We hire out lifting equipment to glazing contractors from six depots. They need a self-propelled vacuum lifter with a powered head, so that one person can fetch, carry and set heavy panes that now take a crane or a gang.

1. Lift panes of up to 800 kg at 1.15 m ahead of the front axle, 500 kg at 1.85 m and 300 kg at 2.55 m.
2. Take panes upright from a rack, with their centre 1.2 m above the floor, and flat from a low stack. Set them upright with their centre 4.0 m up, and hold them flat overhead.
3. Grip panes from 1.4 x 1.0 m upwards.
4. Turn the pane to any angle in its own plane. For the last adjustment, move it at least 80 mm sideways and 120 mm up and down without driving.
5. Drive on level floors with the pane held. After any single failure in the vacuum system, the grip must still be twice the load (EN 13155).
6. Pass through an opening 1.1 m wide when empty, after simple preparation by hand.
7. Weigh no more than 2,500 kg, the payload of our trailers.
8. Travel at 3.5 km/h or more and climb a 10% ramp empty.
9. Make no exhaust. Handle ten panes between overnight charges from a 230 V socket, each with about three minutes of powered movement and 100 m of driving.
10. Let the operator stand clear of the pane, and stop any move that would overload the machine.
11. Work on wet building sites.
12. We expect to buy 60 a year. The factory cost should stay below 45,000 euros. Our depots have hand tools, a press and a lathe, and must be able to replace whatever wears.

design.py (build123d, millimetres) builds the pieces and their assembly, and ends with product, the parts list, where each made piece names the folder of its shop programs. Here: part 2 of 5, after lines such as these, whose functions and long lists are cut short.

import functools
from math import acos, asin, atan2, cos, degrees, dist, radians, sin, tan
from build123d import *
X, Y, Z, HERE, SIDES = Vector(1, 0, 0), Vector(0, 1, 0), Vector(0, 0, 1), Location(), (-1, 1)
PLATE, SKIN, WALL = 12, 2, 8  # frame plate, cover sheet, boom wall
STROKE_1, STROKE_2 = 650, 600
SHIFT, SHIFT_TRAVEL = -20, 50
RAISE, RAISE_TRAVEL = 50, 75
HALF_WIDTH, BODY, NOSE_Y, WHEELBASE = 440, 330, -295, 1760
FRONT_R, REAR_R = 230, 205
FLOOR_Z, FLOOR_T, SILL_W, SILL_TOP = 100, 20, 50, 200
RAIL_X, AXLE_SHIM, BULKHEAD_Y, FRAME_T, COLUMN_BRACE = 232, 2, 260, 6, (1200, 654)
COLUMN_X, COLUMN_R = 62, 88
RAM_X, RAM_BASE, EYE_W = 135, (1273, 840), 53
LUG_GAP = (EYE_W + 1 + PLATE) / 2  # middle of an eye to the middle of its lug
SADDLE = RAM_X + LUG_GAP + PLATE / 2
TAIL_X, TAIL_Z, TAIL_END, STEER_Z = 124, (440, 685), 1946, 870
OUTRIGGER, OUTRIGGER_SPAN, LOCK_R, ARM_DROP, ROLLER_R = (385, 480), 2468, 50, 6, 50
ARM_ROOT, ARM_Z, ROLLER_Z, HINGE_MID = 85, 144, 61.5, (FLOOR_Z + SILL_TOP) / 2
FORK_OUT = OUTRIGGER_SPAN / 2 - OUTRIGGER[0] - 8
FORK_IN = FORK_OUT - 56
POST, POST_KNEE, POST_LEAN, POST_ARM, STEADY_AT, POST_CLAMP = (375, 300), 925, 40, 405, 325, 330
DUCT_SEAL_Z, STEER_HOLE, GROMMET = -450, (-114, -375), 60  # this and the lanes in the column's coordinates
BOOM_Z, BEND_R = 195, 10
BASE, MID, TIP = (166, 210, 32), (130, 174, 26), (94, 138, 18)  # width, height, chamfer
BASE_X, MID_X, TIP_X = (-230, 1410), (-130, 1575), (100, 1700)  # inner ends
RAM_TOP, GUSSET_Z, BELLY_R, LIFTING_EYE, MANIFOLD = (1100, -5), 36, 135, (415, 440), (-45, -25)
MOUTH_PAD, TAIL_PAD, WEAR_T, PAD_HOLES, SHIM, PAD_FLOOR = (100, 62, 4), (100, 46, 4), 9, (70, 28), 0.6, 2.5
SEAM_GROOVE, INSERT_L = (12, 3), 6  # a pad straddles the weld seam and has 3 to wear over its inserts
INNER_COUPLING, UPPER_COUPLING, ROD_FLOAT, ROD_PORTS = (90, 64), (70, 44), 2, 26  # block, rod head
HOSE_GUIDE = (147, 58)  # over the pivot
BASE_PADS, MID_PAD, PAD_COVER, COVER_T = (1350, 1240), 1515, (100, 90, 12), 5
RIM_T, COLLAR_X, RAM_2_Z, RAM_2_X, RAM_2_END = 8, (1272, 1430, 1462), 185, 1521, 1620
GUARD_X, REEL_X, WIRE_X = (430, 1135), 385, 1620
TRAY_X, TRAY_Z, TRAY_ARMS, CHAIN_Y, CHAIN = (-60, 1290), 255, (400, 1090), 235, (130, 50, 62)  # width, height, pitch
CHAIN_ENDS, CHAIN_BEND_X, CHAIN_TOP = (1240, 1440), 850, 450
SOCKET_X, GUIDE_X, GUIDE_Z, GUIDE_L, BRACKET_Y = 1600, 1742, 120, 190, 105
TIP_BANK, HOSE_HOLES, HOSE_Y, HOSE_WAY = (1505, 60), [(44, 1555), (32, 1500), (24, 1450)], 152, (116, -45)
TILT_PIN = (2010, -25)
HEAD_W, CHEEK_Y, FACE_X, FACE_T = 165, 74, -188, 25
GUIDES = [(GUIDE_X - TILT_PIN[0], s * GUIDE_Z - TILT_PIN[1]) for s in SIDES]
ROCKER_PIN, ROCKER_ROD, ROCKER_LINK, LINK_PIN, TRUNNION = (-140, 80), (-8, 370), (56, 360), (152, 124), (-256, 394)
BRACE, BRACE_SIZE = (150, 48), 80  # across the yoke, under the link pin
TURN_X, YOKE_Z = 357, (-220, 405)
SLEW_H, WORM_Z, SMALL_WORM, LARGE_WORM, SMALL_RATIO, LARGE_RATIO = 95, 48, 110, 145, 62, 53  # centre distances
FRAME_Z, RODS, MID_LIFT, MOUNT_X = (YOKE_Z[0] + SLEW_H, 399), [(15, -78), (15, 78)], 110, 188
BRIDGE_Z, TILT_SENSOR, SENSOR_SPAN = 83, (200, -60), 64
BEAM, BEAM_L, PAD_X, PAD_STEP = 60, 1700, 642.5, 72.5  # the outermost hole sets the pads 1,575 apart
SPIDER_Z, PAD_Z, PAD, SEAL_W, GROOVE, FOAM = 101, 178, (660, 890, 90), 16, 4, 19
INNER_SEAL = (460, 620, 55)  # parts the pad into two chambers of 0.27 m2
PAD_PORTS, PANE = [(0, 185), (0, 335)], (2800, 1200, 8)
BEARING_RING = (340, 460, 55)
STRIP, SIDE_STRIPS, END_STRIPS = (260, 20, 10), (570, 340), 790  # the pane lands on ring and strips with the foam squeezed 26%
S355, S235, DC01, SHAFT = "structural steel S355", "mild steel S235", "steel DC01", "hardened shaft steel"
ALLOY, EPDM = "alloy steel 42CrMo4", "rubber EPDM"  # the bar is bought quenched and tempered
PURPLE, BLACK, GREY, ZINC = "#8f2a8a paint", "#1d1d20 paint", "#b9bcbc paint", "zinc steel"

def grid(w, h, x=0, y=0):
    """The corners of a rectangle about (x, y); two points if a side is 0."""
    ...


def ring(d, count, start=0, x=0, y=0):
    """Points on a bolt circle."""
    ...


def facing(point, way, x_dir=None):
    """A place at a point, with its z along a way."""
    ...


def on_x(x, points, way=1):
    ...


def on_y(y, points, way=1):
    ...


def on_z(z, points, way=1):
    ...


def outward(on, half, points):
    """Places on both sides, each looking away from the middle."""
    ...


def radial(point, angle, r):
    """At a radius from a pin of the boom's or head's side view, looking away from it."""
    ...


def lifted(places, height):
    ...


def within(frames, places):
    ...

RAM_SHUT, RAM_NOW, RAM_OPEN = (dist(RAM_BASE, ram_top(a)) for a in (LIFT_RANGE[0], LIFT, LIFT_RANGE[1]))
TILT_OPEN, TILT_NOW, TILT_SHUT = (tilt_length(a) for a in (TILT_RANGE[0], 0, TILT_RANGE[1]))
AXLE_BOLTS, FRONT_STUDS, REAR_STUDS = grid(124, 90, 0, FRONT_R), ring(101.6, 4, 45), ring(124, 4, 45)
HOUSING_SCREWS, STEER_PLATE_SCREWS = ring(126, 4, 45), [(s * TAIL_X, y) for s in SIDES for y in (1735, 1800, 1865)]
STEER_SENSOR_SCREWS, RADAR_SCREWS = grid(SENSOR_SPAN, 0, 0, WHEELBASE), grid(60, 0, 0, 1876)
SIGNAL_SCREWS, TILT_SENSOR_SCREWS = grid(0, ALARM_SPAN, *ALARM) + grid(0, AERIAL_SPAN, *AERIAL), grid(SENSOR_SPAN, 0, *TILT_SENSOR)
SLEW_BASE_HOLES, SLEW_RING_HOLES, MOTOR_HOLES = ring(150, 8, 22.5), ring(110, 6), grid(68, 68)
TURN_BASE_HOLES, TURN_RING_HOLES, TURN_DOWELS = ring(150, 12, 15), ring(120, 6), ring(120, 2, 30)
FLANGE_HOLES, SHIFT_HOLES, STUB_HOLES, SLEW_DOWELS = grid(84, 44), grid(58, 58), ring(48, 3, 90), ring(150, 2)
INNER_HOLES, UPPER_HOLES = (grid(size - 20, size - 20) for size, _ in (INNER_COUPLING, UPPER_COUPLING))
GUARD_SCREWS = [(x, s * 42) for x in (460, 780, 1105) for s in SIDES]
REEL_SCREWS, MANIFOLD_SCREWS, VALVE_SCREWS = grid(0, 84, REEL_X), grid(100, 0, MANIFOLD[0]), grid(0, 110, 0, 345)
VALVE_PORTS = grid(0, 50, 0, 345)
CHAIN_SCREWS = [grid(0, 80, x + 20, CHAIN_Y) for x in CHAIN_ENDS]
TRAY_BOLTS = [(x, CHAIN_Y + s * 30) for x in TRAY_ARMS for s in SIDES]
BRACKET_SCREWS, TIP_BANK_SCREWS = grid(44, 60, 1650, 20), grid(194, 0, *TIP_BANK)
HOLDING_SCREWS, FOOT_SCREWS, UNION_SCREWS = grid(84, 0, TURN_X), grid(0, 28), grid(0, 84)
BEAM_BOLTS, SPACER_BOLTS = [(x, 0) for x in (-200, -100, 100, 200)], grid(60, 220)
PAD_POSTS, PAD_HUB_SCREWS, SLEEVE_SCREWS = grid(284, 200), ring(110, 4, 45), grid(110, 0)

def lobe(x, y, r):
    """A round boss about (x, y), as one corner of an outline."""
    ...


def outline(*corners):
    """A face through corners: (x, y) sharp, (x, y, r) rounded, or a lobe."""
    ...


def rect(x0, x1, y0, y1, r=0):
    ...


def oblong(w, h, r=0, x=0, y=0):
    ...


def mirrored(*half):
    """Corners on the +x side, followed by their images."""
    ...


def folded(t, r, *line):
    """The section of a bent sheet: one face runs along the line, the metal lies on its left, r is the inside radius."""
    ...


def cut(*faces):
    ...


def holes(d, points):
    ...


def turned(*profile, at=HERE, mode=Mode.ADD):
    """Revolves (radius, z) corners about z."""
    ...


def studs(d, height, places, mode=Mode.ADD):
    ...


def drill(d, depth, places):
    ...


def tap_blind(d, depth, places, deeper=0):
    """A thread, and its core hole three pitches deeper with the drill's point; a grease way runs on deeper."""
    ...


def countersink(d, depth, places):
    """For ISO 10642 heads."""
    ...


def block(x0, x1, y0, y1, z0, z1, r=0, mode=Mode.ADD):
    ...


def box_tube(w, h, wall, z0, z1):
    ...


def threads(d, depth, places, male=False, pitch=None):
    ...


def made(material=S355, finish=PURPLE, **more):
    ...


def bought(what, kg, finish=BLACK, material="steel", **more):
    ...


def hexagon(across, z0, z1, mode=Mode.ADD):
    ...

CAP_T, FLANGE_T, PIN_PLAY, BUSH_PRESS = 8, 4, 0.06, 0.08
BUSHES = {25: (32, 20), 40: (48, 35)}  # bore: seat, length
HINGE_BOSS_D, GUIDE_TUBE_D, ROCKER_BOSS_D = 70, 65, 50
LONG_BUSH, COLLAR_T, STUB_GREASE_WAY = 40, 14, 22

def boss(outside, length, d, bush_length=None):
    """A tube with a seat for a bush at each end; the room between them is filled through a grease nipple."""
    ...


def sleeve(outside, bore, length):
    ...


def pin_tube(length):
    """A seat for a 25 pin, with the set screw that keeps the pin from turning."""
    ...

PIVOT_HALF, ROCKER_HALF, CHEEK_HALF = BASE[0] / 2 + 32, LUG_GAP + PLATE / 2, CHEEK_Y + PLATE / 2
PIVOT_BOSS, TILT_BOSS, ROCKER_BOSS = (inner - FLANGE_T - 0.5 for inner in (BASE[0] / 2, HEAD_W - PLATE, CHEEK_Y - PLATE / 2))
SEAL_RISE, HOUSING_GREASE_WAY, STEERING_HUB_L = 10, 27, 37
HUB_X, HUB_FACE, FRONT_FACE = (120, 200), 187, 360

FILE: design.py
@made()
def make_steering_plate():
    with BuildPart() as part:
        with BuildSketch(Plane.XY.offset(STEER_Z)):
            add(outline(*mirrored((90, 1655, 20), (TAIL_X + 14, 1712, 10), (TAIL_X + 14, 1895, 10))))
            holes(11, [(x, y + WHEELBASE) for x, y in SLEW_BASE_HOLES])
            holes(9, STEER_PLATE_SCREWS)
            holes(30, [(0, WHEELBASE)])
            holes(10, [(x, y + WHEELBASE) for x, y in SLEW_DOWELS])
            holes(5, STEER_SENSOR_SCREWS + RADAR_SCREWS + SIGNAL_SCREWS)
        extrude(amount=PLATE)
    return part.part


@made("steel C45", ZINC)
def make_rear_hub():  # N7 seats for two 6207
    (a, b), face, seat = HUB_X, HUB_FACE, 35.985
    with BuildPart() as part:
        turned((36.6, a), (41, a), (42, a + 1), (42, face - PLATE), (76, face - PLATE), (76, face), (42, face), (42, b - 1), (41, b), (36.6, b), (seat, b - 0.6), (seat, b - 17), (32.5, b - 17), (32.5, a + 17), (seat, a + 17), (seat, a + 0.6))
        drill(12, PLATE, on_z(face, REAR_STUDS))
    return part.part


@made(finish=ZINC)
def make_hub_spacer():
    return sleeve(45, 35.5, HUB_X[1] - HUB_X[0] - 34)


# ======== Outriggers: x outward from the hinge
@made()
def make_outrigger_root():
    low, high = FLOOR_Z + PLATE + 0.5, SILL_TOP - PLATE - 0.5
    with BuildPart() as part:
        block(-25, ARM_ROOT, -25, 25, low, high)
        drill(25, high - low, on_z(high, [(0, 0)]))
        drill(16.5, high - low, on_z(high, [(LOCK_R, 0)]))
    return part.part


ARM_AT = facing((ARM_ROOT, 0, HINGE_MID), X, Y)
ARM_L = FORK_IN / cos(radians(ARM_DROP)) - ARM_ROOT


@made()
def make_outrigger_arm():
    with BuildPart() as part:
        box_tube(50, 50, 5, 0, ARM_L + 10)
        split(bisect_by=Plane(Pos(0, 0, ARM_L) * Rot(-ARM_DROP, 0, 0)), keep=Keep.BOTTOM)
    return part.part


FORK_TOP = ROLLER_Z + ROLLER_R + 5


@made(S235)
def make_fork_plate():
    with BuildPart() as part:
        with BuildSketch(Plane.YZ.offset(FORK_IN)):
            add(outline(lobe(0, ROLLER_Z, 35), (35, FORK_TOP), (-35, FORK_TOP)))
            holes(12, [(0, ROLLER_Z)])
        extrude(amount=PLATE)
    return part.part


@made(S235)
def make_fork_hood():
    with BuildPart() as part:
        with BuildSketch(Plane.XZ):
            add(folded(6, 8, (FORK_OUT, ROLLER_Z - 25), (FORK_OUT, FORK_TOP + 6), (FORK_IN, FORK_TOP + 6)))
        extrude(amount=25, both=True)
        drill(13, 6, on_x(FORK_OUT, [(0, ROLLER_Z)]))
    return part.part


ROLLER_W = FORK_OUT - FORK_IN - PLATE - 6


@made("acetal (POM)", "#e6e0cf plastic")
def make_roller():
    with BuildPart() as part:
        turned((10, 0.5), (ROLLER_R - 5, 0.5), (ROLLER_R, 5.5), (ROLLER_R, ROLLER_W - 5.5), (ROLLER_R - 5, ROLLER_W - 0.5), (10, ROLLER_W - 0.5))
    return part.part


@made("stainless steel 303", "stainless steel")
def make_roller_sleeve():
    return sleeve(19.8, 12.5, ROLLER_W)


# ======== Pane posts
@made(S235, BLACK)
def make_post():
    with BuildPart() as part:
        box_tube(80, 50, 3, SILL_TOP, POST_KNEE + 20)
        split(bisect_by=Plane(Pos(0, 0, POST_KNEE) * Rot(POST_LEAN / 2, 0, 0)), keep=Keep.BOTTOM)
    return part.part


@made(S235, BLACK)
def make_post_arm():
    with BuildPart() as part:
        box_tube(80, 50, 3, -20, POST_ARM)
        split(bisect_by=Plane(Rot(-POST_LEAN / 2, 0, 0)))
        drill(21, 80, on_x(40, [(0, STEADY_AT)]))
    return part.part


@made(S235, BLACK, threads=threads(20, 25, [Pos(0, 0, 25)]))
def make_steady_boss():
    return sleeve(35, 20, 25)


@made("aluminium 6061-T6", "#d6d0c0 paint", threads=threads(20, 22, [Pos(0, 0, 26)]))
def make_steady_disc():
    with BuildPart() as part:
        turned((0, -14), (48, -14), (50, -12), (50, -4), (20, 2), (20, 26), (0, 26))
        tap_blind(20, 22, [Pos(0, 0, 26)])
    return part.part


@made(EPDM, "#d6d0c0 rubber")
def make_steady_facing():
    """Keeps the disc's metal off the glass."""
    with BuildPart() as part:
        with BuildSketch():
            Circle(47)
        extrude(amount=3)
    return part.part


# ======== Boom sections
def pad_places(section, inset, flat_x, side_xs):
    """Where wear pads lie on a section's four flats, each looking outward, inset from its outside."""
    w, h = section[0] / 2 - inset, section[1] / 2 - inset
    return outward(on_z, h, [(x, 0) for x in flat_x]) + outward(on_y, w, [(x, 0) for x in side_xs])


PAD_FOUR, PAD_TWO = on_z(0, grid(*PAD_HOLES)), on_z(0, [(-PAD_HOLES[0] / 2, -PAD_HOLES[1] / 2), (PAD_HOLES[0] / 2, PAD_HOLES[1] / 2)])
BASE_MOUTH = functools.partial(pad_places, BASE, flat_x=BASE_PADS[:1], side_xs=BASE_PADS)
MID_MOUTH = functools.partial(pad_places, MID, flat_x=[MID_PAD], side_xs=[MID_PAD])
MID_TAIL, TIP_TAIL = (pad_places(s, 0, [x[0] + 60], [x[0] + 60]) for s, x in ((MID, MID_X), (TIP, TIP_X)))


def octagon(section, grow=0.0):
    w, h, c, r = section[0] / 2 + grow, section[1] / 2 + grow, section[2] + 0.586 * grow, BEND_R + WALL + grow
    return outline(*mirrored((w - c, -h, r), (w, c - h, r), (w, h - c, r), (w - c, h, r)))


def half_shell(section, ends, drilled):
    """Half of a boom section, folded from one plate; two are seam welded along the neutral axis."""
    w, h, c = section[0] / 2, section[1] / 2, section[2]
    with BuildPart() as part:
        with BuildSketch(Plane.YZ.offset(ends[0])):
            add(folded(WALL, BEND_R, *mirrored((w, 0), (w, h - c), (w - c, h))))
        extrude(amount=ends[1] - ends[0])
        for d, places in drilled.items():
            drill(d, WALL, [p for p in places if p.position.Z > 0])
    return part.part


@made()
def make_base_shell():
    return half_shell(BASE, BASE_X, {6.6: within(BASE_MOUTH(0), PAD_FOUR), 5: outward(on_y, BASE[0] / 2, GUARD_SCREWS + REEL_SCREWS) + on_z(BASE[1] / 2, MANIFOLD_SCREWS)})


@made(finish="#d8d6cc paint")
def make_middle_shell():
    return half_shell(MID, MID_X, {6.6: within(MID_MOUTH(0), PAD_FOUR), 6: within(MID_TAIL, PAD_TWO)})


@made(finish="#d8d6cc paint")
def make_tip_shell():
    return half_shell(TIP, TIP_X, {6: within(TIP_TAIL, PAD_TWO)})


def seam_groove(face):
    w, deep = SEAM_GROOVE
    block(-MOUTH_PAD[0], MOUTH_PAD[0], -w / 2, w / 2, face - deep, face + deep, mode=Mode.SUBTRACT)


@made("acetal (POM)", "#e6e0cf plastic")
def make_mouth_pad():  # as wide as the flats, so that it bears beside the bends
    with BuildPart() as part:
        with BuildSketch():
            RectangleRounded(*MOUTH_PAD)
            holes(7, grid(*PAD_HOLES))
        extrude(amount=-WEAR_T)
        seam_groove(-WEAR_T)
    return part.part


@made("acetal (POM)", "#e6e0cf plastic")
def make_tail_pad():
    with BuildPart() as part:
        with BuildSketch():
            RectangleRounded(*TAIL_PAD)
        extrude(amount=WEAR_T)
        seam_groove(WEAR_T)
        drill(10, WEAR_T, lifted(PAD_TWO, WEAR_T))
        drill(13, WEAR_T - PAD_FLOOR, lifted(PAD_TWO, WEAR_T))
    return part.part


def shim(pad):
    """Sets a pad's play to 0.4; its thickness is chosen to suit the welded sections."""
    with BuildPart() as part:
        with BuildSketch():
            RectangleRounded(*pad)
            holes(6.6, grid(*PAD_HOLES))
        extrude(amount=SHIM)
    return part.part


@made("stainless steel 304", "stainless steel")
def make_mouth_shim():
    return shim(MOUTH_PAD)


@made("stainless steel 304", "stainless steel")
def make_tail_shim():
    return shim(TAIL_PAD)


@made(S235, ZINC)
def make_pad_keeper():
    with BuildPart() as part:
        with BuildSketch():
            RectangleRounded(32, 110, 4)
            holes(6.6, grid(0, PAD_HOLES[1]))
        extrude(amount=COVER_T)
    return part.part


def pad_cover(pads):
    """The raised plate on a collar's cheek, under the screws of the side pads."""
    with BuildPart() as part:
        with BuildSketch():
            add(rect(min(pads) - PAD_COVER[0] / 2, max(pads) + PAD_COVER[0] / 2, -PAD_COVER[1] / 2, PAD_COVER[1] / 2, PAD_COVER[2]))
            holes(6.6, [p for x in pads for p in grid(*PAD_HOLES, x)])
        extrude(amount=COVER_T)
    return part.part


@made(S235)
def make_base_pad_cover():
    return pad_cover(BASE_PADS)


@made(S235)
def make_middle_pad_cover():
    return pad_cover([MID_PAD])


def mouth_rim(section, end):
    with BuildPart() as part:
        with BuildSketch(Plane.YZ.offset(end - RIM_T)):
            add(oblong(section[0] + 2 * PLATE, section[1] + 2 * PLATE, 8))
            cut(octagon(section, 0.15))
        extrude(amount=RIM_T)
    return part.part


def collar_plate(section, x0, x1, pad):
    with BuildPart() as part:
        with BuildSketch(Plane.XY.offset(section[1] / 2)):
            add(rect(x0, x1 - RIM_T, -section[0] / 2, section[0] / 2))
            holes(6.6, grid(*PAD_HOLES, pad))
        extrude(amount=PLATE)
    return part.part


def side_plate(corners, drilled=None, locks=()):
    """A plate that stands in the boom's or head's side view. locks: pin, angle and reach of the set screws in its edge."""
    with BuildPart() as part:
        with BuildSketch(Plane.XZ):
            add(outline(*corners))
            for d, points in (drilled or {}).items():
                holes(d, points)
        extrude(amount=PLATE / 2, both=True)
        for point, angle, reach in locks:
            drill(8, reach, radial(point, angle, reach))
    return part.part


def cross_plate(x, face, drilled=None, t=PLATE):
    """A plate that stands across the boom or head, from x forward."""
    with BuildPart() as part:
        with BuildSketch(Plane.YZ.offset(x)):
            add(face)
            for d, points in (drilled or {}).items():
                holes(d, points)
        extrude(amount=t)
    return part.part


# ---- Base section
COLLAR_LOW, COLLAR_HIGH = BOOM_Z - BASE[1] / 2 - PLATE, BOOM_Z + BASE[1] / 2 + PLATE
BELLY = (COLLAR_X[0] - BELLY_R, COLLAR_LOW - BELLY_R)  # its lower end


@made()
def make_base_rim():
    return mouth_rim(BASE, BASE_X[1])


@made()
def make_base_collar_plate():
    return collar_plate(BASE, COLLAR_X[0], BASE_X[1], BASE_PADS[0])


@made()
def make_base_cheek():
    front = BASE_X[1] - RIM_T
    corners = [(1030, 135, 8), (1056, BELLY[1], 35), BELLY, (BELLY[0], COLLAR_LOW, BELLY_R), (front, COLLAR_LOW), (front, COLLAR_HIGH), (1200, COLLAR_HIGH, 20), (1150, 235, 20), (1150, 135, 10)]
    return side_plate(corners, {50.3: [RAM_TOP], 6.6: [p for x in BASE_PADS for p in grid(*PAD_HOLES, x, BOOM_Z)]})


@made()
def make_belly_plate():
    """Rolled to a quarter round."""
    with BuildPart() as part:
        with BuildSketch(Plane.XZ):
            Circle(BELLY_R + 6)
            Circle(BELLY_R, mode=Mode.SUBTRACT)
            add(rect(-200, 0, 0, 200), mode=Mode.INTERSECT)
        extrude(amount=BASE[0] / 2, both=True)
    return part.part


@made()
def make_ram_tube():
    return sleeve(50, 25, 2 * (RAM_X - LUG_GAP) + PLATE)


@made()
def make_ram_gusset():
    root, end = BASE[0] / 2 + PLATE, SADDLE - PLATE
    return cross_plate(-PLATE / 2, outline((root, GUSSET_Z), (end, GUSSET_Z), (end, GUSSET_Z + 40), (root, GUSSET_Z + 95)))


RAM_LOCKS, ROCKER_LOCKS, TILT_LOCKS = [(RAM_TOP, 270, 36)], [(ROCKER_ROD, 120, 32), (ROCKER_LINK, 0, 32)], [((0, 0), 180, 46)]
RING_LOCK_Z = 21


@made()
def make_ram_ear():
    return side_plate([lobe(*RAM_TOP, 36), (RAM_TOP[0] + 36, GUSSET_Z + 44, 6), (RAM_TOP[0] - 36, GUSSET_Z + 44, 6)], {25: [RAM_TOP]}, RAM_LOCKS)


@made()
def make_pivot_ear():
    return side_plate([lobe(0, 0, COLUMN_R), (150, 100, 120), (330, 140, 10), (270, 255, 20), (BASE_X[0] + 8, 255, 10), (BASE_X[0] + 8, 130, 20)], {60.3: [(0, 0)]})


@made()
def make_pivot_ring():
    out = PIVOT_HALF - BASE[0] / 2
    with BuildPart() as part:
        turned((20, 0), (29, 0), (30, 1), (30, PLATE), (50, PLATE), (50, out - 3), (47, out), (20.6, out), (20, out - 0.6))
        drill(8, 50, on_x(50, [(0, RING_LOCK_Z)]))
    return part.part


@made(S235)
def make_hose_guide():  # leads the hoses past the pivot's axis, so that lifting bends them and doesn't pull them
    root, (y, z) = BASE[0] / 2 + PLATE, HOSE_GUIDE
    with BuildPart() as part:
        with BuildSketch(Plane.XY.offset(z)):
            add(outline((-45, root), (45, root), lobe(0, y, 42)))
            holes(GROMMET, [(0, y)])
        extrude(amount=PLATE)
    return part.part


@made()
def make_base_tail_plate():
    return cross_plate(BASE_X[0] - PLATE, octagon(BASE), {11: INNER_HOLES, 2 * ROD_PORTS: [(0, 0)]})


@made()
def make_lifting_ear():
    top = BOOM_Z + BASE[1] / 2
    return side_plate([(LIFTING_EYE[0] - 80, top), (LIFTING_EYE[0] + 90, top), lobe(*LIFTING_EYE, 34)], {30.3: [LIFTING_EYE]})


@made(S235)
def make_lifting_bar():
    return sleeve(30, 0, 96)


@made(S235, BLACK)
def make_tray_arm():
    with BuildPart() as part:
        box_tube(40, 40, 5, BASE[0] / 2, CHAIN_Y + 60)
        drill(5, 5, on_y(-20, {(0, y) for _, y in TRAY_BOLTS}, -1))
    return part.part


@made(S235, BLACK)
def make_chain_tray():
    half = CHAIN[0] / 2 + 10
    with BuildPart() as part:
        with BuildSketch(Plane.YZ.offset(TRAY_X[0])):
            add(folded(4, 4, (CHAIN_Y - half, TRAY_Z + 65), (CHAIN_Y - half, TRAY_Z), (CHAIN_Y + half, TRAY_Z), (CHAIN_Y + half, TRAY_Z + 65)))
        extrude(amount=TRAY_X[1] - TRAY_X[0])
        drill(5.5, 4, on_z(TRAY_Z + 4, TRAY_BOLTS))
        drill(6.6, 4, on_z(TRAY_Z + 4, CHAIN_SCREWS[0]))
    return part.part


@made("stainless steel 304", "stainless steel")
def make_wire_guard():
    """Over the reach sensor's wire."""
    with BuildPart() as part:
        with BuildSketch(Plane.YZ.offset(GUARD_X[0])):
            add(folded(1.5, 2, *mirrored((-52, 0), (-28, 0), (-28, 34))))
        extrude(amount=GUARD_X[1] - GUARD_X[0])
        drill(5.5, 1.5, on_z(1.5, GUARD_SCREWS))
    return part.part


# ---- Middle section
@made()
def make_middle_rim():
    return mouth_rim(MID, MID_X[1])


@made()
def make_middle_collar_plate():
    return collar_plate(MID, COLLAR_X[2], MID_X[1], MID_PAD)


@made()
def make_middle_cheek():
    front, high = MID_X[1] - RIM_T, MID[1] / 2 + PLATE
    corners = [(COLLAR_X[1], -50, 15), (COLLAR_X[2], -high), (front, -high), (front, high), (RAM_2_X + 10, 150, 8), (RAM_2_X - 30, 150, 8), (COLLAR_X[1], 60, 15)]
    return side_plate(corners, {6.6: grid(*PAD_HOLES, MID_PAD)})


@made()
def make_cylinder_mount():
    face = outline(*mirrored((MID[0] / 2, MID[1] / 2 + PLATE), (MID[0] / 2, 150), (55, RAM_2_Z + 38, 12))) - rect(-31, 31, RAM_2_Z - 31, 400, 30)
    return cross_plate(RAM_2_X - 20, face, {10: [(y, z + RAM_2_Z) for y, z in FLANGE_HOLES]}, 20)


@made()
def make_middle_tail_plate():
    return cross_plate(MID_X[0] - PLATE, octagon(MID), {62: [(0, 0)], 10: FLANGE_HOLES})


# ---- Tip section
@made()
def make_socket_side():
    high = TIP[1] / 2 + PLATE
    corners = [(SOCKET_X, -high), lobe(GUIDE_X, -GUIDE_Z, 48), lobe(GUIDE_X, GUIDE_Z, 48), (1690, 175, 20), (1645, RAM_2_Z + 40, 8), (SOCKET_X + 10, RAM_2_Z + 40, 8), (SOCKET_X, high, 10)]
    return side_plate(corners, {GUIDE_TUBE_D + 0.3: grid(0, 2 * GUIDE_Z, GUIDE_X), 59: [(GUIDE_X, 0)], 8: [(x + GUIDE_X, z) for x, z in SHIFT_HOLES]})


@made(S235)
def make_wire_anchor():  # on the tip, so that the wire reads both strokes
    return sleeve(12, 0, 55)


@made()
def make_socket_plate():
    with BuildPart() as part:
        block(SOCKET_X, TIP_X[1], -TIP[0] / 2, TIP[0] / 2, TIP[1] / 2, TIP[1] / 2 + PLATE)
    return part.part


@made()
def make_socket_end():
    return cross_plate(TIP_X[1], oblong(*TIP[:2]))


@made()
def make_rod_lug():
    return cross_plate(RAM_2_END, rect(-TIP[0] / 2, TIP[0] / 2, TIP[1] / 2 + PLATE, RAM_2_Z + 40), {11: [(y, z + RAM_2_Z) for y, z in UPPER_HOLES]})


@made()
def make_guide_tube():
    return boss(GUIDE_TUBE_D, GUIDE_L, 40)


@made(S235)
def make_bracket_block():
    with BuildPart() as part:
        block(1615, 1685, TIP[0] / 2 + PLATE, BRACKET_Y, -25, 65)
        tap_blind(8, 20, on_y(BRACKET_Y, BRACKET_SCREWS))
    return part.part


@made(S235, BLACK)
def make_chain_bracket():
    """Carries the chain's moving end and the head's valve bank."""
    top, back = CHAIN_TOP - BOOM_Z, CHAIN_ENDS[1] - 45
    with BuildPart() as part:
        with BuildSketch(Plane.YZ.offset(back)):
            add(folded(5, 5, (CHAIN_Y + 70, top), (BRACKET_Y, top), (BRACKET_Y, -45), (185, -45)))
        extrude(amount=1685 - back)
        extrude(Plane.XZ * outline((back + 90, 300), (back + 90, top - 40, 10), (1685, 80), (1700, 80), (1700, 300)), 400, dir=Y, mode=Mode.SUBTRACT)
        drill(9, 5, on_y(BRACKET_Y + 5, BRACKET_SCREWS + TIP_BANK_SCREWS))
        drill(6.6, 5, on_z(top, CHAIN_SCREWS[1]))
        for d, x in HOSE_HOLES:
            drill(d, 5, on_z(-40, [(x, HOSE_Y)]))
    return part.part


# ======== Shift carriage and tilt linkage
CARRIAGE_Z = (GUIDES[0][1] - 40, GUIDES[1][1] + 40)
SHIFT_AT = (GUIDES[0][0], -TILT_PIN[1])


@made()
def make_carriage_face():
    return cross_plate(FACE_X - FACE_T, rect(-HEAD_W, HEAD_W, *CARRIAGE_Z), {GROMMET: [HOSE_WAY, *grid(0, 150, 0, SHIFT_AT[1])]}, FACE_T)


@made()
def make_carriage_end():
    back, (x, z) = FACE_X - FACE_T, SHIFT_AT
    corners = [(back, CARRIAGE_Z[0]), (back, CARRIAGE_Z[1]), lobe(*GUIDES[1], 40), (x - 18, z + 60, 20), (x - 18, z - 60, 20), lobe(*GUIDES[0], 40)]
    return side_plate(corners, {40: GUIDES, 11: [SHIFT_AT]})


@made()
def make_tilt_cheek():
    low, high = CARRIAGE_Z
    corners = [(FACE_X, low), (-100, -60, 60), lobe(0, 0, 56), (-50, 215, 200), lobe(*TRUNNION, 46), (FACE_X - FACE_T, high), (FACE_X, high)]
    return side_plate(corners, {HINGE_BOSS_D + 0.3: [(0, 0)], 25: [ROCKER_PIN, TRUNNION], 40: [(-100, -5)], 8: [(x + TRUNNION[0], z + TRUNNION[1]) for x, z in STUB_HOLES]})


@made()
def make_tilt_boss():
    return boss(HINGE_BOSS_D, 2 * TILT_BOSS, 40)


@made()
def make_rocker_plate():
    return side_plate([lobe(*ROCKER_PIN, 40), lobe(*ROCKER_LINK, 32), lobe(*ROCKER_ROD, 32)], {ROCKER_BOSS_D + 0.3: [ROCKER_PIN], 25: [ROCKER_ROD, ROCKER_LINK]}, ROCKER_LOCKS)


@made()
def make_rocker_boss():
    return boss(ROCKER_BOSS_D, 2 * ROCKER_BOSS, 25, LONG_BUSH)


@made()
def make_pin_collar():
    return pin_tube(COLLAR_T)


LINK_HALF, LINK_NIPPLES = EYE_W / 2 - FLANGE_T, on_y(-30, grid(dist(ROCKER_LINK, LINK_PIN), 0), -1)


@made()
def make_tilt_link():
    with BuildPart() as part:
        with BuildSketch():
            SlotCenterToCenter(dist(ROCKER_LINK, LINK_PIN), 60)
            holes(BUSHES[25][0], grid(dist(ROCKER_LINK, LINK_PIN), 0))
        extrude(amount=LINK_HALF, both=True)
        drill(6, 30, LINK_NIPPLES)
    return part.part


# ======== Yoke
@made()
def make_yoke_side():
    (low, high), motor = YOKE_Z, (TURN_X - LARGE_WORM, YOKE_Z[0] + WORM_Z)
    notch = [(motor[0] - 46, low), (motor[0] - 46, motor[1] + 50, 20), (motor[0] + 46, motor[1] + 50, 20), (motor[0] + 46, low)]
    corners = [lobe(0, 0, 46), (110, -50, 20), (110, -152, 20), (143, -182, 10), (143, low), *notch, (448, low), (448, low + 20), (300, -80, 20), (272, -80, 15), (272, 340, 25), (400, 372), (400, high + PLATE), (185, high + PLATE, 20), (95, 305, 20), (95, 150, 40)]
    return side_plate(corners, {40: [(0, 0)], 25: [LINK_PIN], 9: [(62, 10), (200, 300)], 5: TILT_SENSOR_SCREWS}, TILT_LOCKS)  # two holes hold it for boring


@made()
def make_yoke_bottom():
    with BuildPart() as part:
        with BuildSketch(Plane.XY.offset(YOKE_Z[0] - PLATE)):
            add(outline((143, -HEAD_W, 3), (448, -HEAD_W, 5), (448, -105), lobe(TURN_X + 30, 0, 115), (448, 105), (448, HEAD_W, 5), (143, HEAD_W, 3)))
            holes(13, [(x + TURN_X, y) for x, y in TURN_BASE_HOLES])
            holes(44, [(245, y) for y in (-100, 0, 100)])
            holes(10, [(TURN_X - v, u) for u, v in SLEW_DOWELS])
            holes(8, HOLDING_SCREWS)
        extrude(amount=PLATE)
    return part.part


@made()
def make_yoke_top():
    half = HEAD_W - PLATE
    with BuildPart() as part:
        with BuildSketch(Plane.XY.offset(YOKE_Z[1])):
            add(outline((190, -half), (400, -half), lobe(TURN_X, 0, 85), (400, half), (190, half), (190, 100, 10), (262, 55, 30), (262, -55, 30), (190, -100, 10)))
            holes(25, [(TURN_X, 0)])
            holes(8, [(x + TURN_X, y) for x, y in STUB_HOLES])
        extrude(amount=PLATE)
    return part.part


LINK_TUBE_L = HEAD_W - PLATE - LUG_GAP + PLATE / 2


@made()
def make_link_tube():
    return pin_tube(LINK_TUBE_L)


BRACE_AT = on_y(0, [BRACE])[0]


@made()
def make_yoke_brace():  # carries the link's pull to the sides
    with BuildPart() as part:
        box_tube(BRACE_SIZE, BRACE_SIZE, 8, PLATE - HEAD_W, HEAD_W - PLATE)
    return part.part


@made()
def make_link_lug():
    x, z, half = *BRACE, BRACE_SIZE / 2
    saddle = [(x + half + 10, z - half), (x + half, z - half), (x + half, z + half, 16), (x - half, z + half, 16), (x - half, z - half), (x - half - 10, z - half)]
    return side_plate([(x - half - 10, z + half + 10, 20), lobe(*LINK_PIN, 38), (x + half + 10, z + half + 10, 20), *saddle], {50.3: [LINK_PIN]})


# ======== Turning frame and lift carriage
FRAME_W = 125


def frame_plate(z, drilled):
    with BuildPart() as part:
        with BuildSketch(Plane.XY.offset(z)):
            add(outline((80, -FRAME_W, 3), (80, FRAME_W, 3), (-49, FRAME_W), (-76, 40, 20), (-76, -40, 20), (-49, -FRAME_W)))
            holes(40, RODS)
            for d, points in drilled.items():
                holes(d, points)
        extrude(amount=PLATE)
        drill(8, FRAME_W - RODS[1][1], outward(on_y, FRAME_W, [(RODS[0][0], z + PLATE / 2)]))
    return part.part


@made()
def make_frame_bottom():
    return frame_plate(FRAME_Z[0], {13: TURN_RING_HOLES, 10: TURN_DOWELS, 9: FOOT_SCREWS})


@made()
def make_frame_top():
    return frame_plate(FRAME_Z[1] - PLATE, {BUSHES[25][0]: [(0, 0)]})


@made()
def make_frame_side():
    low, high = FRAME_Z[0] + PLATE, FRAME_Z[1] - PLATE
    return side_plate([(-45, low), (75, low), (75, high), (-45, high)], {36: [(15, z) for z in (60, 180, 300)]})


LIFT_FACE = RODS[0][0] + GUIDE_TUBE_D / 2

@made()
def make_lift_face():
    return cross_plate(LIFT_FACE, rect(-100, 100, -90, BRIDGE_Z + 25, 5) - oblong(62, 112, 25))


@made()
def make_lift_bridge():
    with BuildPart() as part:
        block(-22.5, LIFT_FACE, -35, 35, BRIDGE_Z, BRIDGE_Z + 25)
        drill(13, 25, on_z(BRIDGE_Z + 25, [(0, 0)]))
    return part.part


@made()
def make_lift_web():
    back, front = LIFT_FACE + PLATE, MOUNT_X - PLATE
    return side_plate([(back, -88), (front, -80), (front, 80), (back, 88)], {60: [((back + front) / 2, 0)]})


@made()
def make_drive_mount():
    return cross_plate(MOUNT_X - PLATE, oblong(190, 190, 45), {11: SLEW_BASE_HOLES, 10: [(v, u) for u, v in SLEW_DOWELS], 58: [(0, 0)], 6: UNION_SCREWS})


# ======== Beam and pads: x along the beam, z toward the pane
def hub_plate(t, drilled):
    with BuildPart() as part:
        with BuildSketch():
            add(outline(*mirrored((55, -145, 15), (165, -34, 30), (232, -34, 10), (232, 34, 10), (165, 34, 30), (55, 145, 15))))
            for d, points in drilled.items():
                holes(d, points)
        extrude(amount=t)
    return part.part


@made()
def make_rear_hub_plate():
    with BuildPart() as part:
        add(hub_plate(PLATE, {10: BEAM_BOLTS + SPACER_BOLTS, 40: [(0, 0)]}))
        countersink(10, PLATE, on_z(PLATE, SLEW_RING_HOLES))
    return part.part


@made()
def make_front_hub_plate():
    return hub_plate(8, {11: BEAM_BOLTS + SPACER_BOLTS, 9: [(0, 0)]})


@made(S235)
def make_hub_pillar():
    return sleeve(22, 12, BEAM)


@made()
def make_crossbeam():
    with BuildPart() as part:
        box_tube(BEAM, BEAM, 5, -BEAM_L / 2, BEAM_L / 2)
        drill(11, BEAM, on_y(BEAM / 2, [(0, x) for x, _ in BEAM_BOLTS]))
        drill(9, 5, on_y(BEAM / 2, [(0, 0)]))
        drill(25, 5, on_y(-BEAM / 2, [(0, 0)], -1))
        drill(25, BEAM, on_x(BEAM / 2, [(0, 0)]))
        drill(13, BEAM, on_x(BEAM / 2, [(0, s * (PAD_X + k * PAD_STEP)) for s in SIDES for k in range(-4, 3)]))
    return part.part


SLEEVE_Z = PLATE + BEAM / 2 - 1


@made(S235, BLACK)
def make_pad_sleeve():
    with BuildPart() as part:
        box_tube(70, 70, 4, -80, 80)
        drill(13, 70, on_x(35, [(1, 0)]))
        drill(11, 4, on_y(-35, [(0, x) for x, _ in SLEEVE_SCREWS], -1))
    return part.part


@made(S235, BLACK)
def make_spider_block():
    with BuildPart() as part:
        block(-70, 70, -25, 25, SLEEVE_Z + 35, SPIDER_Z)
    return part.part


@made(finish=BLACK)
def make_spider():
    a, b, c, d = (lobe(*p, 24) for p in PAD_POSTS)
    with BuildPart() as part:
        with BuildSketch(Plane.XY.offset(SPIDER_Z)):
            add(outline(a, (0, -60, 80), c, (105, 0, 40), d, (0, 60, 80), b, (-105, 0, 40)))
            holes(21, PAD_POSTS)  # room for the pad to tilt 2.5 degrees
        extrude(amount=8)
    return part.part


@made(S235, BLACK)
def make_pad_spigot():
    """Takes the pane's weight off the posts. The pad rocks on its narrow land, and gives 17 before the tip meets the plate."""
    with BuildPart() as part:
        turned((0, 0), (17, 0), (17, 34), (20, 42), (20, 46), (18.5, 52), (0, 52))
    return part.part


@made("aluminium 6061-T6", "black anodised aluminium")
def make_pad_hub():
    with BuildPart() as part:
        turned((20.25, 0), (70, 0), (70, -15), (36, -15), (36, -37), (35, -38), (21, -38), (20.25, -37))
        drill(9, 15, on_z(0, PAD_HUB_SCREWS))
    return part.part


POST_FLATS = (7, 9)  # across, length: a spanner holds the post's plain tip while its nut is turned
POST_ENDS = [Pos(0, 0, PAD_Z + PLATE), facing((0, 0, SPIDER_Z - 40), -Z)]


@made("stainless steel 303", "stainless steel", threads=threads(8, PLATE - 2, POST_ENDS[:1], True) + threads(12, 36.85 - POST_FLATS[1], lifted(POST_ENDS[1:], -POST_FLATS[1]), True))
def make_guide_post():
    (top, low), neck = (p.position.Z for p in POST_ENDS), 3.15
    with BuildPart() as part:
        turned((0, low), (4.2, low), (4.7, low + 0.5), (4.7, low + POST_FLATS[1]), (6, low + POST_FLATS[1] + 1.3), (6, SPIDER_Z - neck), (4.7, SPIDER_Z - neck), (4.7, SPIDER_Z), (8, SPIDER_Z), (8, PAD_Z), (3.1, PAD_Z), (3.1, PAD_Z + 2), (4, PAD_Z + 2), (4, top - 0.9), (3.1, top), (0, top))
        extrude(Pos(0, 0, low) * (oblong(20, 20) - oblong(POST_FLATS[0], 16)), POST_FLATS[1], dir=Z, mode=Mode.SUBTRACT)
    return part.part


SPRING_Z = SPIDER_Z + 8 + 3  # on a washer
PAD_SPRING = {"wire": 2.5, "outer": 24, "active_coils": 10, "free_length": 92, "fitted_length": PAD_Z - SPRING_Z}


@made("stainless steel 304", "stainless steel")
def make_pad_spring():
    return sleeve(PAD_SPRING["outer"], PAD_SPRING["outer"] - 2 * PAD_SPRING["wire"], PAD_SPRING["fitted_length"])


OUTER_SEAL = (PAD[0] - 16, PAD[1] - 16, PAD[2] - 8)


def seal_band(w, h, r, wide=SEAL_W):
    return oblong(w, h, r) - oblong(w - 2 * wide, h - 2 * wide, r - wide)


@made("aluminium 6061-T6", "black anodised aluminium", threads=threads(8, PLATE, on_z(0, PAD_POSTS, -1)))
def make_pad_plate():
    """An inner and an outer chamber of equal area, one on each vacuum circuit; threads are sealed with anaerobic compound."""
    with BuildPart() as part:
        with BuildSketch():
            add(oblong(*PAD))
            holes(12, PAD_PORTS)
            holes(8, PAD_POSTS + PAD_HUB_SCREWS)
        extrude(amount=PLATE)
        for size in (OUTER_SEAL, INNER_SEAL):
            extrude(Pos(0, 0, PLATE) * seal_band(*size), GROOVE, dir=-Z, mode=Mode.SUBTRACT)
    return part.part


@made(EPDM, "black rubber")
def make_bearing_strip():
    with BuildPart() as part:
        extrude(oblong(*STRIP[:2], 8), STRIP[2], dir=Z)
    return part.part


@made(EPDM, "black rubber")
def make_bearing_ring():
    """Open at one end, so that the air round it is drawn off too."""
    with BuildPart() as part:
        with BuildSketch():
            add(seal_band(*BEARING_RING, STRIP[1]))
            cut(rect(-10, 10, 0, BEARING_RING[1]))
        extrude(amount=STRIP[2])
    return part.part


def seal(size):
    with BuildPart() as part:
        extrude(seal_band(*size), FOAM, dir=Z)
    return part.part


@made("foam", "black rubber")
def make_outer_seal():
    return seal(OUTER_SEAL)


@made("foam", "black rubber")
def make_inner_seal():
    return seal(INNER_SEAL)


# ======== Bought units: running gear
TRANSAXLE = "differential transaxle 50:1 with AC motor 24 V 4 kW, encoder and spring-applied brake"
AXLE_PAD_X = RAIL_X - PLATE / 2 - AXLE_SHIM
AXLE_PADS = outward(on_x, AXLE_PAD_X, [(y, z - FRONT_R) for y, z in AXLE_BOLTS])
MOTOR_AT = (120, 112)


@bought(TRANSAXLE, 92, "#4c5056 paint", threads=threads(12, 18, AXLE_PADS))
def make_transaxle():
    with BuildPart() as part:
        studs(80, 660, on_x(-330, [(0, 0)]))
        turned((0, -150), (70, -150), (100, -120), (100, 20), (45, 70), (0, 70), at=on_x(0, [(0, 0)])[0])
        extrude(Plane.YZ.offset(-150) * outline(lobe(0, 0, 95), lobe(*MOTOR_AT, 80)), 80, dir=X)
        turned((0, -70), (98, -70), (98, -55), (92, -55), (92, 135), (98, 135), (98, 150), (70, 150), (70, 195), (0, 195), at=on_x(0, [MOTOR_AT])[0])
        block(-20, 100, MOTOR_AT[0] - 30, MOTOR_AT[0] + 40, MOTOR_AT[1], MOTOR_AT[1] + 125, 6)
        for s in SIDES:
            extrude(Plane.YZ.offset(s * AXLE_PAD_X) * oblong(156, 124, 12), 20, dir=X * -s)
            turned((0, 60), (20.1, 60), (20.1, 290), (31, 290), (31, 310), (20.1, 310), (20.1, 330), (0, 330), at=on_x(0, [(0, 0)], s)[0], mode=Mode.SUBTRACT)
        drill(12, 20, AXLE_PADS)
    return part.part


@bought(TRANSAXLE, 6, "steel", threads=threads(12, 15, on_z(FRONT_FACE, FRONT_STUDS)))
def make_half_shaft():
    with BuildPart() as part:
        turned((0, 62), (20, 62), (20, 290.1), (30.5, 290.1), (30.5, 309.9), (20, 309.9), (20, FRONT_FACE - 15), (68, FRONT_FACE - 15), (68, FRONT_FACE), (30, FRONT_FACE), (30, FRONT_FACE + 22), (24, FRONT_FACE + 28), (0, FRONT_FACE + 28))
        drill(12, 15, on_z(FRONT_FACE, FRONT_STUDS))
    return part.part


def rim(seat, z0, z1, face, pilot, bolts):
    with BuildPart() as part:
        turned((pilot, face), (seat - 40, face), (seat - 22, face - 14), (seat - 22, z0 + 30), (seat - 5, z0 + 18), (seat - 5, z0 + 4), (seat + 2, z0 - 4), (seat + 15, z0 - 4), (seat + 15, z0), (seat, z0), (seat, z1), (seat + 15, z1), (seat + 15, z1 + 4), (seat + 2, z1 + 4), (seat - 5, z1 - 4), (seat - 5, z1 - 18), (seat - 20, z1 - 28), (seat - 20, face + 5), (pilot, face + 5))
        drill(13, 6, on_z(face + 5, bolts))
    return part.part


def tyre(radius, seat, z0, z1, blocks):
    """Beads from z0 to z1; a turf tread of staggered blocks."""
    mid, half = (z0 + z1) / 2, (z1 - z0) / 2 + 12
    grooves = [p for k in (-1.5, -0.5, 0.5, 1.5) for g in [mid + k * half * 0.38] for p in ((radius, g - 3), (radius - 6, g - 3), (radius - 6, g + 3), (radius, g + 3))]
    with BuildPart() as part:
        turned((seat, z0), (seat + 17, z0), (seat + 40, mid - half, 30), (radius, mid - half, 32), *grooves, (radius, mid + half, 32), (seat + 40, mid + half, 30), (seat + 17, z1), (seat, z1))
        for s in SIDES:
            with Locations(*(Rot(0, 0, (k + 0.5 + s * 0.2) * 360 / blocks) * Pos(radius + 4, 0, mid + s * half * 0.63) * Rot(s * 15, 0, 0) for k in range(blocks))):
                Box(30, 7, half * 0.86, mode=Mode.SUBTRACT)
    return part.part


FRONT_WHEEL, REAR_WHEEL = "wheel with solid tyre 205/50-10, 4 bolts on PCD 101.6", "wheel with solid tyre 16x6.50-8, 4 bolts on PCD 124"
FRONT_BEADS, REAR_BEADS = (262, HALF_WIDTH - 12), (96, 237)


@bought(FRONT_WHEEL, 6, "#b4b4ae paint")
def make_front_rim():
    return rim(127, *FRONT_BEADS, FRONT_FACE, 30.1, FRONT_STUDS)


@bought(FRONT_WHEEL, 20, "black rubber", "rubber NR")
def make_front_tyre():
    return tyre(FRONT_R, 127, *FRONT_BEADS, 36)


@bought(REAR_WHEEL, 4, "#b4b4ae paint")
def make_rear_rim():
    return rim(117, *REAR_BEADS, HUB_FACE, 42.1, REAR_STUDS)


@bought(REAR_WHEEL, 14, "black rubber", "rubber NR")
def make_rear_tyre():
    return tyre(REAR_R, 117, *REAR_BEADS, 32)


@bought("ball bearing 6207-2RS", 0.12, "steel")
def make_wheel_bearing_inner():
    with BuildPart() as part:
        turned((17.5, 0), (23.5, 0), (23.5, 3), (31, 3, 5), (31, 14, 5), (23.5, 14), (23.5, 17), (17.5, 17))
    return part.part


@bought("ball bearing 6207-2RS", 0.17, "steel")
def make_wheel_bearing_outer():
    with BuildPart() as part:
        turned((36, 0), (36, 17), (26, 17), (26, 14.05), (31.05, 14.05, 5), (31.05, 2.95, 5), (26, 2.95), (26, 0))
    return part.part


@bought("tapered roller bearing 32010", 0.25, "steel")
def make_kingpin_cone():
    with BuildPart() as part:
        turned((25, 0), (32, 0), (37.4, -4.5), (33.4, -19), (25, -19))
    return part.part


@bought("tapered roller bearing 32010", 0.14, "steel")
def make_kingpin_cup():
    with BuildPart() as part:
        turned((37.43, -4.5), (40, -4.5), (40, -20), (33.15, -20))
    return part.part


@bought("radial shaft seal with dust lip DIN 3760 AS 60 x 85 x 8", 0.035, "black rubber", "rubber NBR")
def make_kingpin_seal():
    with BuildPart() as part:
        turned((30, 2), (32, 2), (32, 8), (40, 8), (40, 2), (42.5, 2), (42.5, SEAL_RISE), (31, SEAL_RISE), (30, 8))
    return part.part


@bought("self-locking shaft nut GUK M50x1.5", 0.18, ZINC, threads=threads(50, 14, [Pos(0, 0, 14)], pitch=1.5))
def make_kingpin_nut():
    with BuildPart() as part:
        turned((25, 0), (30.5, 0), (35, 3), (35, 14), (25, 14))
        with PolarLocations(35, 4):
            Box(5, 6, 30, mode=Mode.SUBTRACT)
    return part.part


# ---- Slewing drives: a small one each for steering and rotation, a heavy one for the side turn
SLEW = f"enclosed worm gearbox slewing drive 5 inch {SMALL_RATIO}:1, 1200 N m, self-locking, with four-point ball race"
HEAVY_SLEW = f"enclosed heavy-duty worm gearbox slewing drive 8 inch {LARGE_RATIO}:1, 4800 N m, self-locking, with four-point ball race and absolute CAN encoder"
ORBIT, HEAVY_ORBIT = "hydraulic orbit motor 50 cm3, 70 N m at 100 bar", "hydraulic orbit motor 160 cm3, 310 N m at 140 bar"
WORM_AT, TURN_WORM_AT = (facing((-140, y, WORM_Z), -X, Y) for y in (SMALL_WORM, LARGE_WORM))  # the motors' seats


def slew_threads(seat, d, points):
    return threads(d, 18, on_z(0, points, -1)) + threads(8, 16, within([seat], on_z(0, MOTOR_HOLES)))


def slew_housing(seat, worm, d, points):
    outside = seat.position.Y
    with BuildPart() as part:
        turned((30, 0), (92, 0), (92, 12), (outside, 14), (outside, 76, 6), (30, 76))
        turned((0, 0), (worm + 20, 0), (worm + 20, -232, 4), (30, -232), (30, -240), (0, -240), at=seat)
        extrude(seat * oblong(84, 84, 8), 20, dir=X)
        turned((0, 21.9), (70.1, 21.9), (70.1, 32), (outside - worm, 32), (outside - worm, 64), (70.1, 64), (70.1, 80), (0, 80), mode=Mode.SUBTRACT)
        turned((0, 0), (15.05, 0), (15.05, -90), (worm + 1, -90), (worm + 1, -190), (15.05, -190), (15.05, -225), (0, -225), at=seat, mode=Mode.SUBTRACT)
        drill(d, 20, on_z(0, points, -1))
        drill(10, 13, on_z(0, SLEW_DOWELS, -1))
        drill(8, 18, within([seat], on_z(0, MOTOR_HOLES)))
    return part.part


def slew_ring(wheel, d, points, dowels=()):
    with BuildPart() as part:
        turned((30, 22), (70, 22), (70, 32.1), (wheel - 0.5, 32.1), (wheel - 0.5, 63.9), (70, 63.9), (70, SLEW_H), (30, SLEW_H))
        drill(d, 24, on_z(SLEW_H, points))
        if dowels:
            drill(10, 13, on_z(SLEW_H, dowels))
    return part.part


def slew_worm(r):
    with BuildPart() as part:
        turned((0, -2), (15, -2), (15, -90.1), (r, -90.1), (r, -189.9), (15, -189.9), (15, -224), (0, -224))
        block(-8, 8, -6, 6, -30, 0, 2, Mode.SUBTRACT)
    return part.part


def orbit_motor(r, length):
    with BuildPart() as part:
        block(-42, 42, -42, 42, 0, 10, 8)
        turned((0, 10), (34, 10), (34, 95), (r, 95), (r, length, 4), (0, length))
        studs(11, 5, on_z(length, ring(2 * r - 22, 7)))
        turned((0, 0), (10.05, 0), (10.05, 60), (24, 60), (24, 90), (0, 90), mode=Mode.SUBTRACT)
        drill(9, 10, on_z(10, MOTOR_HOLES))
    return part.part


def orbit_rotor():
    with BuildPart() as part:
        turned((0, -2), (10, -2), (10, 60.1), (23.5, 60.1), (23.5, 89.9), (0, 89.9))
        block(-8, 8, -6, 6, -28, -2, 2)
    return part.part


@bought(SLEW, 11, threads=slew_threads(WORM_AT, 10, SLEW_BASE_HOLES))
def make_slew_housing():
    return slew_housing(WORM_AT, 20, 10, SLEW_BASE_HOLES)


@bought(SLEW, 8, "steel", threads=threads(10, 22, on_z(SLEW_H, SLEW_RING_HOLES)))
def make_slew_ring():
    return slew_ring(SMALL_WORM - 20, 10, SLEW_RING_HOLES)


@bought(SLEW, 1.6, "steel")
def make_slew_worm():
    return slew_worm(20)


@bought(ORBIT, 3.2)
def make_orbit_motor():
    return orbit_motor(37, 135)


@bought(ORBIT, 0.5, "steel")
def make_orbit_rotor():
    return orbit_rotor()


@bought(HEAVY_SLEW, 22, threads=slew_threads(TURN_WORM_AT, 12, TURN_BASE_HOLES))
def make_turn_housing():
    return slew_housing(TURN_WORM_AT, 25, 12, TURN_BASE_HOLES)


@bought(HEAVY_SLEW, 14.5, "steel", threads=threads(12, 22, on_z(SLEW_H, TURN_RING_HOLES)))
def make_turn_ring():
    return slew_ring(LARGE_WORM - 25, 12, TURN_RING_HOLES, TURN_DOWELS)


@bought(HEAVY_SLEW, 2.2, "steel")
def make_turn_worm():
    return slew_worm(25)


@bought(HEAVY_SLEW, 0.3, "aluminium", "aluminium")
def make_turn_encoder():  # on the worm's free end
    with BuildPart() as part:
        turned((0, -240), (25, -240), (25, -270, 3), (0, -270))
    return part.part


@bought(HEAVY_ORBIT, 5.1)
def make_turn_motor():
    return orbit_motor(40, 155)


@bought(HEAVY_ORBIT, 0.5, "steel")
def make_turn_rotor():
    return orbit_rotor()


# ---- Cylinders: z toward the rod; each piston stops on the ends of its bore
EYE_NECK, EYE_THREAD = 42, 25


def eye():
    studs(56, EYE_W, on_x(-EYE_W / 2, [(0, 0)]))
    drill(25, EYE_W, on_x(EYE_W / 2, [(0, 0)]))


def eye_thread(centre, male):
    return threads(24, EYE_THREAD, [Pos(0, 0, centre - EYE_NECK + EYE_THREAD)], male, 2)


@bought("screw-on rod eye 25, bushed, M24x2", 0.9, threads=eye_thread(0, False))
def make_rod_eye():
    with BuildPart() as part:
        studs(44, 28, [Pos(0, 0, -EYE_NECK)])
        eye()
        studs(24, EYE_THREAD + 1, [Pos(0, 0, -EYE_NECK)], Mode.SUBTRACT)
    return part.part


def barrel(outside, bore, rod, z0, z1, low, high):
    """A tube from z0 to z1, with room for the piston from low to high."""
    turned((0, z0), (outside / 2, z0, 4), (outside / 2, z1, 2), (rod / 2 + 0.05, z1), (rod / 2 + 0.05, high), (bore / 2, high), (bore / 2, low), (0, low))


def piston_rod(bore, rod, low, end, piston=40):
    turned((0, low), (bore / 2 - 0.05, low), (bore / 2 - 0.05, low + piston), (rod / 2, low + piston), (rod / 2, end), (0, end))


LIFT_RAM = f"hydraulic cylinder 63/40 x {RAM_OPEN - RAM_SHUT:.0f}, 200 bar"


@bought(LIFT_RAM, 10, threads=threads(6, 10, on_y(44, VALVE_SCREWS)))
def make_lift_barrel():
    with BuildPart() as part:
        barrel(75, 63, 40, 42, 735, 55, 95 + RAM_OPEN - RAM_SHUT)
        block(-20, 20, -20, 20, 14, 44)
        eye()
        block(-18, 18, 32, 44, 270, 420)
        drill(6, 11, on_y(44, VALVE_SCREWS))
    return part.part


@bought("double counterbalance valve G3/8, flanged, with gauge ports on the cylinder side", 1, "aluminium", "aluminium", threads=threads(14, 13, on_y(80, VALVE_PORTS), pitch=1.5))
def make_lift_valve():
    with BuildPart() as part:
        block(-20, 20, 44, 80, 260, 430, 2)
        studs(22, 30, on_z(430, [(0, 62)]))
        drill(6.6, 36, on_y(80, VALVE_SCREWS))
        drill(14, 15, on_y(80, VALVE_PORTS))
    return part.part


TRANSDUCER_L = 55


@bought("pressure transducer 250 bar M14x1.5, 24 V, CAN", 0.08, "stainless steel", threads=threads(14, 11, [HERE], True, 1.5))
def make_load_transducer():  # one each for a lift cylinder's piston and rod side, behind its valve
    with BuildPart() as part:
        turned((0, -11), (7, -11), (7, 0), (10, 0), (10, 42), (6, 42), (6, TRANSDUCER_L), (0, TRANSDUCER_L))
        hexagon(22, 0, 9)
    return part.part


@bought(LIFT_RAM, 7.6, "chrome", threads=eye_thread(RAM_NOW, True))
def make_lift_rod():
    with BuildPart() as part:
        piston_rod(63, 40, 55 + RAM_NOW - RAM_SHUT, RAM_NOW - EYE_NECK)
        studs(24, EYE_THREAD, [Pos(0, 0, RAM_NOW - EYE_NECK)])
    return part.part


def flange_barrel(stroke, length):
    with BuildPart() as part:
        barrel(60, 50, 30, -length, 20, -70 - stroke, -30)
        extrude(oblong(110, 76, 12) - Face(Wire.make_circle(20)), 20, dir=Z)
        drill(11, 20, on_z(20, FLANGE_HOLES))
    return part.part


def flange_rod(end, coupling):
    """Ends in a crowned head, which floats in its coupling."""
    r = coupling[1] / 2
    with BuildPart() as part:
        piston_rod(50, 30, -70, end - 20)
        turned((0, end - 24), (r - 3, end - 24), (r, end - 22.5), (r, end - 9.5), (r - 3, end - 8), (0, end - 8))
    return part.part


def rod_coupling(end, coupling, bolts, window=0):
    """Passes push and pull only: the rod's head has 2 of play to every side, so the wear pads alone guide the boom."""
    half, room, neck = coupling[0] / 2, coupling[1] / 2 + ROD_FLOAT, 15 + ROD_FLOAT
    with BuildPart() as part:
        block(-half, half, -half, half, end - 40, end, 6)
        turned((0, end - 40), (neck, end - 40), (neck, end - 24.1), (room, end - 24.1), (room, end - 8), (0, end - 8), mode=Mode.SUBTRACT)
        drill(10, 22, on_z(end, bolts))
        if window:
            drill(window, 8, [Pos(0, 0, end)])
    return part.part


INNER_RAM, UPPER_RAM = (f"hydraulic cylinder 50/30 x {s}, 200 bar, head flange, floating rod coupling, with holding valve" for s in (STROKE_1, STROKE_2))
INNER_END, UPPER_END, UPPER_L = MID_X[0] - PLATE - BASE_X[0] + STROKE_1, RAM_2_END - RAM_2_X + STROKE_2, 770


@bought(INNER_RAM, 7)
def make_inner_barrel():
    return flange_barrel(STROKE_1, 750)


@bought(INNER_RAM, 5, "chrome")
def make_inner_rod():  # hollow: both ports are in its head
    return flange_rod(INNER_END, INNER_COUPLING)


@bought(INNER_RAM, 1.8, ZINC, threads=threads(10, 20, on_z(INNER_END, INNER_HOLES)))
def make_inner_coupling():
    return rod_coupling(INNER_END, INNER_COUPLING, INNER_HOLES, 2 * ROD_PORTS)


@bought(UPPER_RAM, 8)
def make_upper_barrel():
    with BuildPart() as part:
        add(flange_barrel(STROKE_2, UPPER_L))
        block(-62, -14, 18, 62, 20 - UPPER_L, 90 - UPPER_L, 3)
        studs(20, 18, on_y(26, [(0, -290)]))
    return part.part


@bought(UPPER_RAM, 5, "chrome")
def make_upper_rod():
    return flange_rod(UPPER_END, UPPER_COUPLING)


@bought(UPPER_RAM, 1.1, ZINC, threads=threads(10, 20, on_z(UPPER_END, UPPER_HOLES)))
def make_upper_coupling():
    return rod_coupling(UPPER_END, UPPER_COUPLING, UPPER_HOLES)


TILT_CYLINDER = f"hydraulic cylinder 80/35 x {TILT_OPEN - TILT_SHUT:.0f}, 200 bar, bronze-bushed head trunnion, with holding valve"
TRUNNION_HALF = CHEEK_Y - PLATE / 2 - 0.5


@bought(TILT_CYLINDER, 9.5)
def make_tilt_barrel():
    with BuildPart() as part:
        barrel(90, 80, 35, -430, 48, -16 - TILT_OPEN + TILT_SHUT, 24)
        for at in outward(on_x, TRUNNION_HALF, [(0, 0)]):
            turned((12.5, 0), (25, 0), (25, -27), (0, -27), (0, -22), (12.5, -22), at=at)
        block(-20, 20, -68, -42, -300, -210, 2)
    return part.part


@bought(TILT_CYLINDER, 4.5, "chrome", threads=eye_thread(TILT_NOW, True))
def make_tilt_rod():
    with BuildPart() as part:
        piston_rod(80, 35, -16 - TILT_OPEN + TILT_NOW, TILT_NOW - EYE_NECK)
        studs(24, EYE_THREAD, [Pos(0, 0, TILT_NOW - EYE_NECK)])
    return part.part


SHIFT_CYLINDER, SHIFT_FLANGE = f"hydraulic through-rod cylinder 50/25 x {2 * SHIFT_TRAVEL}, 200 bar, with holding valve", TIP[0] / 2 + PLATE


SHIFT_END = HEAD_W - PLATE - 2  # a washer, chosen to fit, fills the gap at each end


@bought(SHIFT_CYLINDER, 2.3)
def make_shift_barrel():
    room = SHIFT_TRAVEL + 10
    with BuildPart() as part:
        block(-40, 40, -40, 40, SHIFT_FLANGE, SHIFT_FLANGE + 20, 8)
        studs(58, 2 * SHIFT_FLANGE + 20, [Pos(0, 0, -SHIFT_FLANGE - 20)])
        studs(50, 2 * room, [Pos(0, 0, -room)], Mode.SUBTRACT)
        Hole(12.55)
        drill(9, 20, on_z(SHIFT_FLANGE + 20, SHIFT_HOLES))
    return part.part


@bought(SHIFT_CYLINDER, 1.3, "chrome", threads=threads(10, 20, outward(on_z, SHIFT_END, [(0, 0)])))
def make_shift_rod():
    with BuildPart() as part:
        Cylinder(12.5, 2 * SHIFT_END)
        Cylinder(24.95, 20)
        drill(10, 22, outward(on_z, SHIFT_END, [(0, 0)]))
    return part.part


FINE_CYLINDER, FINE_FOOT = f"hydraulic cylinder 50/30 x {2 * RAISE_TRAVEL}, 200 bar, with holding valve", FRAME_Z[0] + PLATE


@bought(FINE_CYLINDER, 2.4, threads=threads(8, 16, on_z(0, FOOT_SCREWS, -1)))
def make_fine_lift_barrel():
    with BuildPart() as part:
        barrel(60, 50, 30, 0, 228, 25, 50 + 2 * RAISE_TRAVEL)
        drill(8, 18, on_z(0, FOOT_SCREWS, -1))
    return part.part


@bought(FINE_CYLINDER, 1.5, "chrome", threads=threads(12, 24, [Pos(0, 0, BRIDGE_Z)]))
def make_fine_lift_rod():
    with BuildPart() as part:
        piston_rod(50, 30, FINE_FOOT + 25 + RAISE_TRAVEL - MID_LIFT, BRIDGE_Z, 25)
        drill(12, 26, [Pos(0, 0, BRIDGE_Z)])
    return part.part


# ---- Hydraulics and vacuum
def feet(points, d, t):
    """Mounting ears, joined to the unit's middle."""
    extrude(outline(*(lobe(*p, d + 2) for p in points)), t, dir=Z)
    drill(d, t, on_z(t, points))


PACK_Z, BANK_H = 190, 250
